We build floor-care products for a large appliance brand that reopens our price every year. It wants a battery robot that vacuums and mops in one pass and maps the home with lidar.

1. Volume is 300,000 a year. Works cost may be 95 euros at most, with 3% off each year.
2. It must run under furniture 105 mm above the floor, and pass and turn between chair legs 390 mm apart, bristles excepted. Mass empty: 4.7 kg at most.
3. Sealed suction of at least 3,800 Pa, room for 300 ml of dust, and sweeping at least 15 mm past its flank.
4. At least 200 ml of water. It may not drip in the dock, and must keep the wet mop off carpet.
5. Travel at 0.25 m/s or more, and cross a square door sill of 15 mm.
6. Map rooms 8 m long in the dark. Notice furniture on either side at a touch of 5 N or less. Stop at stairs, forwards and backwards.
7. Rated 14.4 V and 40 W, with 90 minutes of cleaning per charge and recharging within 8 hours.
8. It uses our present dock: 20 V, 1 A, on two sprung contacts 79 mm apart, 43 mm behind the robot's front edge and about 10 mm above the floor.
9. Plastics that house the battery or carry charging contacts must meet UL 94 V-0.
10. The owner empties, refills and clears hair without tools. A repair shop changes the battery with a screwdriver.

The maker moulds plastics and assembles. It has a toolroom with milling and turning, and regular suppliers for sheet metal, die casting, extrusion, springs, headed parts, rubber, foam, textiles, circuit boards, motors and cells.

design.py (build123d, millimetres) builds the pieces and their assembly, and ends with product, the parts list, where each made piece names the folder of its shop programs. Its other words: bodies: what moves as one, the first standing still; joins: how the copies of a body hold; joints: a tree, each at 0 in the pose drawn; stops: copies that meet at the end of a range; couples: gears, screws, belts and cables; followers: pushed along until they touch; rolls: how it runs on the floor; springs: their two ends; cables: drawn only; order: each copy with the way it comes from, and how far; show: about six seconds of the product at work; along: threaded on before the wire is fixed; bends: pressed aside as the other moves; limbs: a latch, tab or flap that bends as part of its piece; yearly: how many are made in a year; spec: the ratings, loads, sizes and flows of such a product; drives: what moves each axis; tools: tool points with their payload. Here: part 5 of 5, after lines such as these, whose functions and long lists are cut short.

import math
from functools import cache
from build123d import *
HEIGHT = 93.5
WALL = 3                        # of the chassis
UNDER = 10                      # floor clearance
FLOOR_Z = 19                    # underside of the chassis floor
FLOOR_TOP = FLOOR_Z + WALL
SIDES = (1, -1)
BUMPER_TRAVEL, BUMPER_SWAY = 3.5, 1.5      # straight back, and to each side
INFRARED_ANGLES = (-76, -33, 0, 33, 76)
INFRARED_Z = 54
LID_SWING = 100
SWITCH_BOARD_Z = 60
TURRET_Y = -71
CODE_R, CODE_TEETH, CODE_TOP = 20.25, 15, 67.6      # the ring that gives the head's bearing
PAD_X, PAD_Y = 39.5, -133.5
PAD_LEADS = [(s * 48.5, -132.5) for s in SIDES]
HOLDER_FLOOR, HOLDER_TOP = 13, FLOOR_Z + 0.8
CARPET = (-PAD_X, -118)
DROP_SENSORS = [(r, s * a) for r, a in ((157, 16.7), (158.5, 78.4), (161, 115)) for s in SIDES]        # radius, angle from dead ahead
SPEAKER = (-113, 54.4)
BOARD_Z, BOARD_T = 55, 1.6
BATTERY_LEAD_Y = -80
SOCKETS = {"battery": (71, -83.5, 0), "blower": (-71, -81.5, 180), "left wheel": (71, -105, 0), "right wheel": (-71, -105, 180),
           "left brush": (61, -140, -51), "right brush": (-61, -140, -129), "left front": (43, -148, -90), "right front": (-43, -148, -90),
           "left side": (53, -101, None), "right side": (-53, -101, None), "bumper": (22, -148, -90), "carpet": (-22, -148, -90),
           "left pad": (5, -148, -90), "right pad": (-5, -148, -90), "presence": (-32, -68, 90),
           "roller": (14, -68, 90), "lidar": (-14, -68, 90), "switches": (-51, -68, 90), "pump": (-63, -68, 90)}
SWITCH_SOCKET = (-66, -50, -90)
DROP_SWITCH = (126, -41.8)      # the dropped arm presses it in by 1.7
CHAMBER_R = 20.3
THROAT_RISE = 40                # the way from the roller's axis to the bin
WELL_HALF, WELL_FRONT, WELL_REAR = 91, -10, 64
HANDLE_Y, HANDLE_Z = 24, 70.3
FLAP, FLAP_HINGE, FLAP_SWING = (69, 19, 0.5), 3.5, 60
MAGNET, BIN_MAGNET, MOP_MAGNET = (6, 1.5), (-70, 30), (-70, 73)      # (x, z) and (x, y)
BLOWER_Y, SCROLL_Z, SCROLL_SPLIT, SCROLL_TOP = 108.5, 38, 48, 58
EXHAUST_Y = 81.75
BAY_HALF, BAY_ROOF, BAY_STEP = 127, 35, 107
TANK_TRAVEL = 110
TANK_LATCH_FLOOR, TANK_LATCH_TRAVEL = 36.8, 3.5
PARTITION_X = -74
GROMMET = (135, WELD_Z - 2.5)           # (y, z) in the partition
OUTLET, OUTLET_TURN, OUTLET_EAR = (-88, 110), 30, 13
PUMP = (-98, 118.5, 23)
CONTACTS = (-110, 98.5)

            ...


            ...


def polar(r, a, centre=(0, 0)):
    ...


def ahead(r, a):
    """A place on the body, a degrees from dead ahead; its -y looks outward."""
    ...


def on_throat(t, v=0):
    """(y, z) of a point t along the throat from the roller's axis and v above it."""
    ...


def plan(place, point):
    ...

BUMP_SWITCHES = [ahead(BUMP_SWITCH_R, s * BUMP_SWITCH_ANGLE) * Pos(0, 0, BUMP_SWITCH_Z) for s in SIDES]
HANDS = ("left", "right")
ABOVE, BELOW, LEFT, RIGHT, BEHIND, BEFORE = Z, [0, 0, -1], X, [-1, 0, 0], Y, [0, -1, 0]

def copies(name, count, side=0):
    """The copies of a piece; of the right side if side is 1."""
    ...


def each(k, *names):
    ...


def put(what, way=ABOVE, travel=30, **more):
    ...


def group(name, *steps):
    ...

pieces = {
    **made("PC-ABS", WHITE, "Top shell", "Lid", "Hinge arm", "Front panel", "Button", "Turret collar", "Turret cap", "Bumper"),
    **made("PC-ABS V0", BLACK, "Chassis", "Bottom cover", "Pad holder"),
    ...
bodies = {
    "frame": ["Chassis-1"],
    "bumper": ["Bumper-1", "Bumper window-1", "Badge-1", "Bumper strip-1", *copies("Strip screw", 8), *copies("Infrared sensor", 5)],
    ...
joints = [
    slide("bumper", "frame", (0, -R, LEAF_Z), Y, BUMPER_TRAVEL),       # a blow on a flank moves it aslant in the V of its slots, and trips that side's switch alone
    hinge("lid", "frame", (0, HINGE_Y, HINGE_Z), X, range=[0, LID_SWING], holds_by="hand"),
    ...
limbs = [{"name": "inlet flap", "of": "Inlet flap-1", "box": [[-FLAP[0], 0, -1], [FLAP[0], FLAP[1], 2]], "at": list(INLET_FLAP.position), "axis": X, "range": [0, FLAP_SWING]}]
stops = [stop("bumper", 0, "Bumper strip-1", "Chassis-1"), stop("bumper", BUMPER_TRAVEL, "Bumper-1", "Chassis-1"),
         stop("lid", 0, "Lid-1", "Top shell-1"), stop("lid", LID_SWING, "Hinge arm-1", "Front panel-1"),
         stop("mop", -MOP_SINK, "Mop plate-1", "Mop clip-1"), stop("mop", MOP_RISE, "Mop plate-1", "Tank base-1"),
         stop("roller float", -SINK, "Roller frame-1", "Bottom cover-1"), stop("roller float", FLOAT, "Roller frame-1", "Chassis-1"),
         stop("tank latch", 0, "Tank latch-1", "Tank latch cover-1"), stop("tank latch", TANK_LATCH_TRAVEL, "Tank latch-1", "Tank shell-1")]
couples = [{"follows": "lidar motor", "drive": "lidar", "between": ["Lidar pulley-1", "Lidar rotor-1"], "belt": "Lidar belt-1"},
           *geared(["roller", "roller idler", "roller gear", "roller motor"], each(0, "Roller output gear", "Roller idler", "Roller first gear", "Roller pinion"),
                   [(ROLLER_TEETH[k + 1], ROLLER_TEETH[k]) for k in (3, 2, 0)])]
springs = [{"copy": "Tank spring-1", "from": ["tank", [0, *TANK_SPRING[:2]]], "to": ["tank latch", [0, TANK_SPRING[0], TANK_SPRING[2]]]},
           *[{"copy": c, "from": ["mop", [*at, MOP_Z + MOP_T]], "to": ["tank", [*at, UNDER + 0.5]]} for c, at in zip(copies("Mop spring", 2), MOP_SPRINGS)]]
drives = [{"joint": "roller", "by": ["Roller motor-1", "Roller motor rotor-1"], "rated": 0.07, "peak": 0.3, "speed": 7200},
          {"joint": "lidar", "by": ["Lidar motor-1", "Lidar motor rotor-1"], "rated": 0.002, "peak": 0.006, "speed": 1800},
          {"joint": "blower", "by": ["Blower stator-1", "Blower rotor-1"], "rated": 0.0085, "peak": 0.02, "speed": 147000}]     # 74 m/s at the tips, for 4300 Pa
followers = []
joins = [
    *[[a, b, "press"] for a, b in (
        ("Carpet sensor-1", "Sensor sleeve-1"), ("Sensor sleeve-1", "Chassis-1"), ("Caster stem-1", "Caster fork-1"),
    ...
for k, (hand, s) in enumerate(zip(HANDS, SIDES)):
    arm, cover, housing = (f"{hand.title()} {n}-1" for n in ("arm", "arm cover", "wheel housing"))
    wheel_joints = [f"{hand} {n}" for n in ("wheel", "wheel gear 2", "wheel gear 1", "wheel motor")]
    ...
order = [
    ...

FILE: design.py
    group("body", "Chassis-1",
          put(copies("Port plug", 2), ABOVE, 70), put("Bay contacts-1"), put("Speaker-1"), put("@caster", BELOW), put("Caster stem-1"),
          *[put(f"@{hand} pad", BELOW) for hand in HANDS], put(copies("Pad screw", 2)), put("@carpet sensor", BELOW), *[put(f"@drop sensor {k + 1}", BELOW) for k in range(6)],
          put("Hall switch-2", ABOVE, 60), {"put": ["Hall switch-1"], "path": [[0, 1, 0], [0, 0, 45]]},
          put(copies("Leaf spring", 2), BEFORE), put(copies("Leaf screw", 2), BEFORE), *[put(each(k, "Microswitch", "Switch plunger")) for k in range(2)],
          put(copies("Switch screw", 2)),
          put("@roller module", BELOW, 70), put(copies("Pivot cap", 2), BELOW), put(copies("Pivot screw", 2), BELOW), put("Throat-1", [0, cos(THROAT_RISE), sin(THROAT_RISE)], 28),
          *[put(f"@{hand} wheel module", ABOVE, 75) for hand in HANDS], put(copies("Housing screw", 6)),
          *[put(f"@{hand} side drive", ABOVE, 70) for hand in HANDS], put(copies("Side screw", 4)),
          put("@inlet", ABOVE, 65), put(copies("Duct screw", 2)), put(copies("Blower mount", 2)), put(copies("Blower spacer", 2)),
          put("@blower", ABOVE, 45), put(copies("Blower mount", 2, 1)), put(copies("Blower screw", 2)),
          put("@main board"), put(copies("Board screw", 4)),      # every lead of the chassis is plugged in now, and those of top and bumper while they stand 60 off
          put("@bin", ABOVE, 65), put("@top", ABOVE, 60), put(copies("Shell screw", 6), BELOW, 50),
          put("@bumper", BEFORE, 180), put("Bumper strip-1", BELOW), put(copies("Strip screw", 8), BELOW),
          put("Battery-1", BELOW, 50), put("@bottom cover", BELOW), put(copies("Cover screw", 8), BELOW),
          *[put(f"@{hand} brush", BELOW) for hand in HANDS]),
    # Tank and body slide together, and the latch's lead-in presses it down
    {"put": ["@tank"]}, put("@body", BEFORE, TANK_TRAVEL, aside={"Tank latch-1": [0, 0, 0.2 - TANK_LATCH_TRAVEL]}), put("@mop", BELOW),
]


def lead(d, colour, *points, on="frame", end=None):
    """A cable through points of the body on; its last point may lie on another."""
    ways = [(Vector(points[min(k + 1, len(points) - 1)]) - Vector(points[max(k - 1, 0)])).normalized() for k in range(len(points))]
    owners = [on] * (len(points) - 1) + [end or on]
    return {"d": d, "finish": f"{colour} rubber", "through": [[body, [round(v, 2) for v in at], [round(v, 3) for v in way]] for body, at, way in zip(owners, points, ways)]}


def cores(d, colours, apart, *points, **more):
    """Leads side by side, one for each colour."""
    return [lead(d, colour, *[tuple(Vector(at) + Vector(apart) * ((len(colours) - 1) / 2 - k)) for at in points], **more) for k, colour in enumerate(colours)]


def plugged(name, aside=0):
    """The first two points of a lead: in its socket, and before the mouth."""
    x, y, way = SOCKETS[name]
    z = BOARD_Z + BOARD_T
    if way is None:
        return [(x + aside, y, z + 2), (x + aside, y, z + 4.5)]
    return [(*polar(reach, way, polar(aside, way + 90, (x, y))), z + 2.2) for reach in (-4, 0.5)]


def flipped(s, *points):
    return [(s * x, y, z) for x, y, z in points]


# Supply. The pack gives 14.4 V (12 to 16.8) and 10 A behind its protection board and a 10 A fuse, over two 5 A contacts a pole. All peaks together are 9.2 A.
# Charge. The dock gives 20 V through the two pads to a BQ24610, which it alone feeds: 0.35 A into a flat pack, 1.03 A, then 16.8 V down to 0.35 A, between 0 and 45 C.
# It charges the pack ahead of the main switch, and needs no controller; switched on, the robot takes 2 W of that. Leads "left pad", "right pad", "battery".
# Rails: VM, the pack behind a transistor that the main switch turns on, 10 A; 5 V, 2 A and 3.3 V, 2 A from step-down converters.
# Wheel motors (1.5 A peak): a DRV8871 bridge each on VM; encoders and drop switches go to the motion controller. Leads "left wheel", "right wheel".
# Roller (2.5 A peak, three cores a pole) and side brushes (0.6 A): a low-side transistor each on VM, with a shunt that shows a jam. Leads "roller", "left brush", "right brush".
# Blower (2 A): its own driver on VM, with speed command and speed signal. Lead "blower".
# A shunt in VM shows the pack's current; the motion controller slows the blower to hold the average to 40 W.
# Lidar motor (0.2 A) and pump (0.2 A): a low-side transistor each on 5 V. Leads "lidar", "pump".
# The lidar's coil takes 5 V, and gives the navigation computer each range with the angle that the head reads from the code ring; that also sets the motor's speed.
# Drop sensors: the controller pulses their lamps and reads the difference, so that daylight counts as no floor. Leads "front", "side".
# Bumper switches, infrared and carpet sensors, Hall switches of bin and mop: inputs of the motion controller on 3.3 V. Leads "front", "bumper", "carpet", "presence".
# Speaker: a class D amplifier on 5 V, in the pump's lead. There is no brake and no stop button: the main switch cuts VM, a dropped wheel stops the drives.
# The leads of wheels, blower, switch board and sensors have several cores in a sheath, which is drawn without them and without its plugs
cables = [
    # The loop, under the goose neck's reach, lets the pack out far enough to unplug it
    *[lead(1.6 if k else 1, colour, *plugged("battery", 3 * k), (75.6, SOCKETS["battery"][1] + 2.2 * k + 1, 57),
           *[(x, BATTERY_LEAD_Y + 0.3 + 1.4 * k, z) for x, z in ((77.6, 51), (79.5, 44.5), (87, 41), (89, 35), (84, 30), (77, 31), (71.5, 35), (67, 36))])
      for k, colour in zip(range(-2, 3), ("black", "black", "white", "red", "red"))],
    lead(2.4, "black", *plugged("blower"), (-78, -71, 59.5), (-82, -59, 62.5), (-93, -51, 65), (-97, -38, 64.4), (-97, 0, 64.4), (-97, 36, 64.4), (-98, 60, 62), (-92, 76, 61),
         (-72, 84, 61), (-45, 95, 62), (-20, 114, 63.4), (-5, BLOWER_Y + 10, 62.6)),
    *cores(1, ("blue", "black"), (0.8, 0, 0.7), *plugged("pump", 1.2), (-69, -59, 62), (-80, -54, 66.5), (-93, -47, 67.6), (-97, -35, 67.6), (-97, 0, 67.6), (-98, 34, 67.2), (-101, 56, 63), (-105, 80, 61),
         (-109, 94, 58), (*CONTACTS, 48), (*CONTACTS, BAY_ROOF + 5)),
    *cores(1, ("yellow", "green"), (0.8, 0, 0.7), *plugged("pump", -1.2), (-67, -57.5, 63), (-79, -51.5, 67.5), (-94, -41, 68), (-100, -28, 66), (-100.5, 0, 66), (-100.5, 32, 66), (-103, 46, 60),
         (-109, 53, 44), (*SPEAKER, FLOOR_TOP + 4.5)),
    # Switch board and lidar have service loops on the hood
    *cores(1.2, ("white", "black"), (1.1, 0, 0.6), *plugged("switches"), (-54, -63, 58.2), (-58, -55, 57.2), (-58, -24, 57.1), (-64, -17.5, 57.1), (-70, -24, 57.1), (-70, -50, 57.2),
           (-69, -59, 58), (-67.5, -62, 62), (SWITCH_SOCKET[0], -57, SWITCH_BOARD_Z + 4), (*SWITCH_SOCKET[:2], SWITCH_BOARD_Z + 3.8), (SWITCH_SOCKET[0], SWITCH_SOCKET[1] + 4, SWITCH_BOARD_Z + 3.8)),
    *cores(0.8, ("orange", "black", "red"), (0.7, 0, 0.5), *plugged("lidar", -1.2), (-12, -55, 57.6), (-11, -24, 57.4), (-4, -16.5, 57.4), (3, -24, 57.4), (2, -54, 58), (0.5, -62, 59.4),
           (0, -66, 63), (0, -66.5, 68.9)),
    *cores(1, ("red", "black"), (1, 0, 0), *plugged("lidar", 2), (-16, -55, 57.2), (-16, -23, 57.2), (-21, -17, 57.2), (-26, -23, 57.2), (-26, -38, 57.4), (-30.5, -44, 57.5)),
    lead(0.8, "grey", (0, TURRET_Y + CODE_R, 72.6), (0, TURRET_Y + CODE_R, 74.6), on="lidar"),
    *[lead(1, "red", *plugged("roller", v - 1.9), (18 - v, -60 + v, 58.4), (26, -55.5 + v, 57.4), (32.5, -54.5 + v / 2, 55.3), end="roller float") for v in (-1.2, 0, 1.2)],
    *[lead(1, "black", *plugged("roller", v + 1.9), (14 - v, -54, 58.4), (20, -44 + v, 57.8), (27.5, -40.5 + v, 57.2), (30.4, -39.8 + v, 54), (32.3, -39.5 + v / 2, 49.8), end="roller float")
      for v in (-1.2, 0, 1.2)],
    lead(1.6, "blue", *plugged("presence"), (-36, -63.5, 58.6), (-46, -62, 59.8), (-56, -63.5, 61.5), (-74, -64, 58.5), (-89, -60, 60), (-95.5, -55.5, 64), (-99.8, -30, 63.6), (-99.8, 0, 63.6),
         (-99.8, 38, 63.6), (-99, 60, 58), (-92, 71.5, 54), (-76, 71.5, 46), (BIN_MAGNET[0], 69.4, BIN_MAGNET[1] + 7), (BIN_MAGNET[0], 69, BIN_MAGNET[1] + 2)),
    *cores(0.8, ("red", "black", "blue"), (0.9, 0, 0), (BIN_MAGNET[0], 69, BIN_MAGNET[1] - 2), (BIN_MAGNET[0], 71, 22), (*MOP_MAGNET, UNDER + WALL + 2)),
    lead(1.4, "grey", *plugged("carpet"), (-25, -153.5, 56.5), (-31, -150, 52.8), (-37, -138, 52.4), (-39, -125, 51.5), (*CARPET, 42), (*CARPET, UNDER + 7.5)),
    lead(1.4, "grey", *plugged("bumper"), (17, -153.5, 61), (0, -153.5, 63), (-13, -153.5, 63), (-17.5, -157, 60), (-13, -159.5, 56.5), (0, -158.5, 55), (13, -157, 55.5),
         (17, -160, 59), (12, -162, 62), (4, -163, 59.5), (0, -168.5, INFRARED_Z), end="bumper"),      # with a service loop
    *[lead(1.2, "grey", *[(*polar(169.6, a + 2.5 + (b - a - 5) * k / 4 - 90), INFRARED_Z) for k in range(5)], on="bumper") for a, b in zip(INFRARED_ANGLES, INFRARED_ANGLES[1:])],
    *[lead(1, colour, (CONTACTS[0] + v, CONTACTS[1], 30), (CONTACTS[0] + v, 102, 25.5), (-114 + v / 2, 109, 27), (-113.5, 114 + v / 2, 30 + v), (-111.5, 118.5, 30 + v), on="tank")
      for colour, v in (("red", 2.5), ("black", -2.5))],
    # Water: from the tank's floor to the pump, and on to the outlet
    lead(3, "clear", (-45, 149, 17), (-60, 139.5, 17.8), *[(PARTITION_X + x, *GROMMET) for x in (4, 0, -3)], (-84, 134.5, 21), (-89, 130.5, 27), (-89, 125, 30), on="tank"),
    lead(3, "clear", (OUTLET[0], 113, PUMP[2] + 0.5), (*OUTLET, UNDER + 4), on="tank"),
]
for hand, s in zip(HANDS, SIDES):
    sensor = lambda k: [(*plan(ahead(*DROP_SENSORS[2 * k + (s < 0)]), (0, 0)), z) for z in (36, 26)]
    outward = [(60, -101.5, 65), (70, -102, 65.2), (84, -102.2, 65), (104, -99, 59), (128, -87, 58), (142, -76, 64), (147.5, -64, 65)]
    to_drop_switch = [(80, -100.4, 61.5), (93, -96.5, 61), (107, -88, 61), (110.5, -73, 65), (109, -45, 65), (111, -34, 65.4)]
    terminal = lambda x: [tuple((BUMP_SWITCHES[s < 0] * Pos(s * x, y, z)).position) for y, z in ((4.5, 9), (5, 3))]
    cables += [
        lead(2.4, "black", *plugged(f"{hand} wheel", s), *flipped(s, (80, -102.6, 58.8), (92, -99, 59.5), (104.5, -88, 60), (107.5, -74, 64.5), (103, -56, 66), (101.6, -45, 64),
                                                                (101.2, -40, 57), (100.7, -42.6, 48)), end=f"{hand} arm"),
        *[lead(1, colour, *plugged(f"{hand} wheel", (4 + v) * s), *flipped(s, *[(x + v, y + v, z) for x, y, z in to_drop_switch], *tail))
          for colour, v, tail in (("yellow", 0, [(117, -31.5, 65.4), (120.9, DROP_SWITCH[1] + 5.2, 65.4)]), ("green", 0.9, [(119, -28.5, 65.4), (128, -29.5, 65.4), (131.1, DROP_SWITCH[1] + 5.2, 65.4)]))],
        lead(1, "red", *plugged(f"{hand} brush", 0.6 * s), *flipped(s, (68, -144.5, 60.5), (75, -141, 64), (78.5, -132, 66.6), (79.4, -123.7, 66.6))),
        lead(1, "black", *plugged(f"{hand} brush", -0.6 * s), *flipped(s, (68, -146.5, 61), (77, -141, 65), (84, -130, 67.2), (89, -120, 67), (92, -113.9, 66.6))),
        lead(1.2, "orange", *plugged(f"{hand} front", -2 * s), *flipped(s, (41.5, -153.5, 54.5), (43, -152.5, 46)), *sensor(0)),
        lead(1.2, "orange", *plugged(f"{hand} side", 1.5 * s), *flipped(s, *outward, (152, -53, 62), (154.5, -40, 50)), *sensor(1)),
        lead(1.2, "orange", *plugged(f"{hand} side", -1.5 * s), *flipped(s, *[(x, y, z + 1.4) for x, y, z in outward], (149, -30, 65), (149, 10, 65), (149, 36, 64), (148.5, 52, 58.5),
                                                                       (146.5, 65, 46)), *sensor(2)),
        lead(1, "yellow", *plugged(f"{hand} front", 1.2 * s), *flipped(s, (49, -153, 55), (58, -148, 47)), *terminal(-5.1)),
        lead(1, "green", *plugged(f"{hand} front", 2.5 * s), *flipped(s, (50.5, -153, 56), (61, -148, 50), (70.5, -140.5, 46)), *terminal(5.1)),
        lead(1, "red" if s > 0 else "black", *plugged(f"{hand} pad"), *flipped(s, (8, -152.5, 56), (15, -151.5, 52.6), (32, -144, 52.5), (45, -136, 52), (48.5, -132.5, 43),
                                                                           (*PAD_LEADS[0], FLOOR_Z), (PAD_X + 8, PAD_Y, HOLDER_FLOOR + 0.3))),
    ]

product = {
    "name": "Robot vacuum and mop with lidar",
    "yearly": 300000,
    "pieces": pieces, "bodies": bodies, "joins": joins, "joints": joints, "stops": stops, "couples": couples, "followers": followers, "springs": springs,
    "limbs": limbs, "drives": drives, "cables": cables, "order": order,
    "bends": [["Leaf spring-1", "Bumper-1"], ["Leaf spring-2", "Bumper-1"], ["Throat-1", "Roller frame-1"]],
    "rolls": {"along": BEFORE, "wheels": [["left wheel", "Tyre-1"], ["right wheel", "Tyre-2"], ["caster wheel", "Caster wheel-1"]]},
    "tools": [{"on": "Bin-1", "at": [0, HANDLE_Y, 40], "payload_kg": 0.1}, {"on": "Tank base-1", "at": [30, 135, 30], "payload_kg": 0.24}],
    "show": [{"move": {"roll": 300, "left brush": 720, "right brush": 720, "roller": 1440, "lidar": 720, "blower": 3600}, "seconds": 2.4, "steady": True},
             {"move": {"bumper": BUMPER_TRAVEL}, "seconds": 0.3},
             {"move": {"bumper": 0, "roll": 200, "left brush": 1080, "right brush": 1080, "roller": 2160, "lidar": 1080}, "seconds": 1.2},
             {"move": {"lid": LID_SWING}, "seconds": 1.2}, {"move": {"bin handle": 90}, "seconds": 0.5}, {"move": {"bin handle": 0}, "seconds": 0.4}, {"move": {"lid": 0}, "seconds": 1}],
    "spec": {"grams": 4190, "size": [None, None, HEIGHT], "volts": 14.4, "watts": 40,
             "flows": [{"of": "air", "in": [0, *on_throat(CHAMBER_R + 3)], "out": [0, HANDLE_Y, 45], "open": {"inlet flap": FLAP_SWING}, "bore": 10},
                       {"of": "air", "in": [0, WELL_REAR + 8, 25], "out": [BAY_HALF, EXHAUST_Y, SCROLL_SPLIT], "bore": 4}]},
}
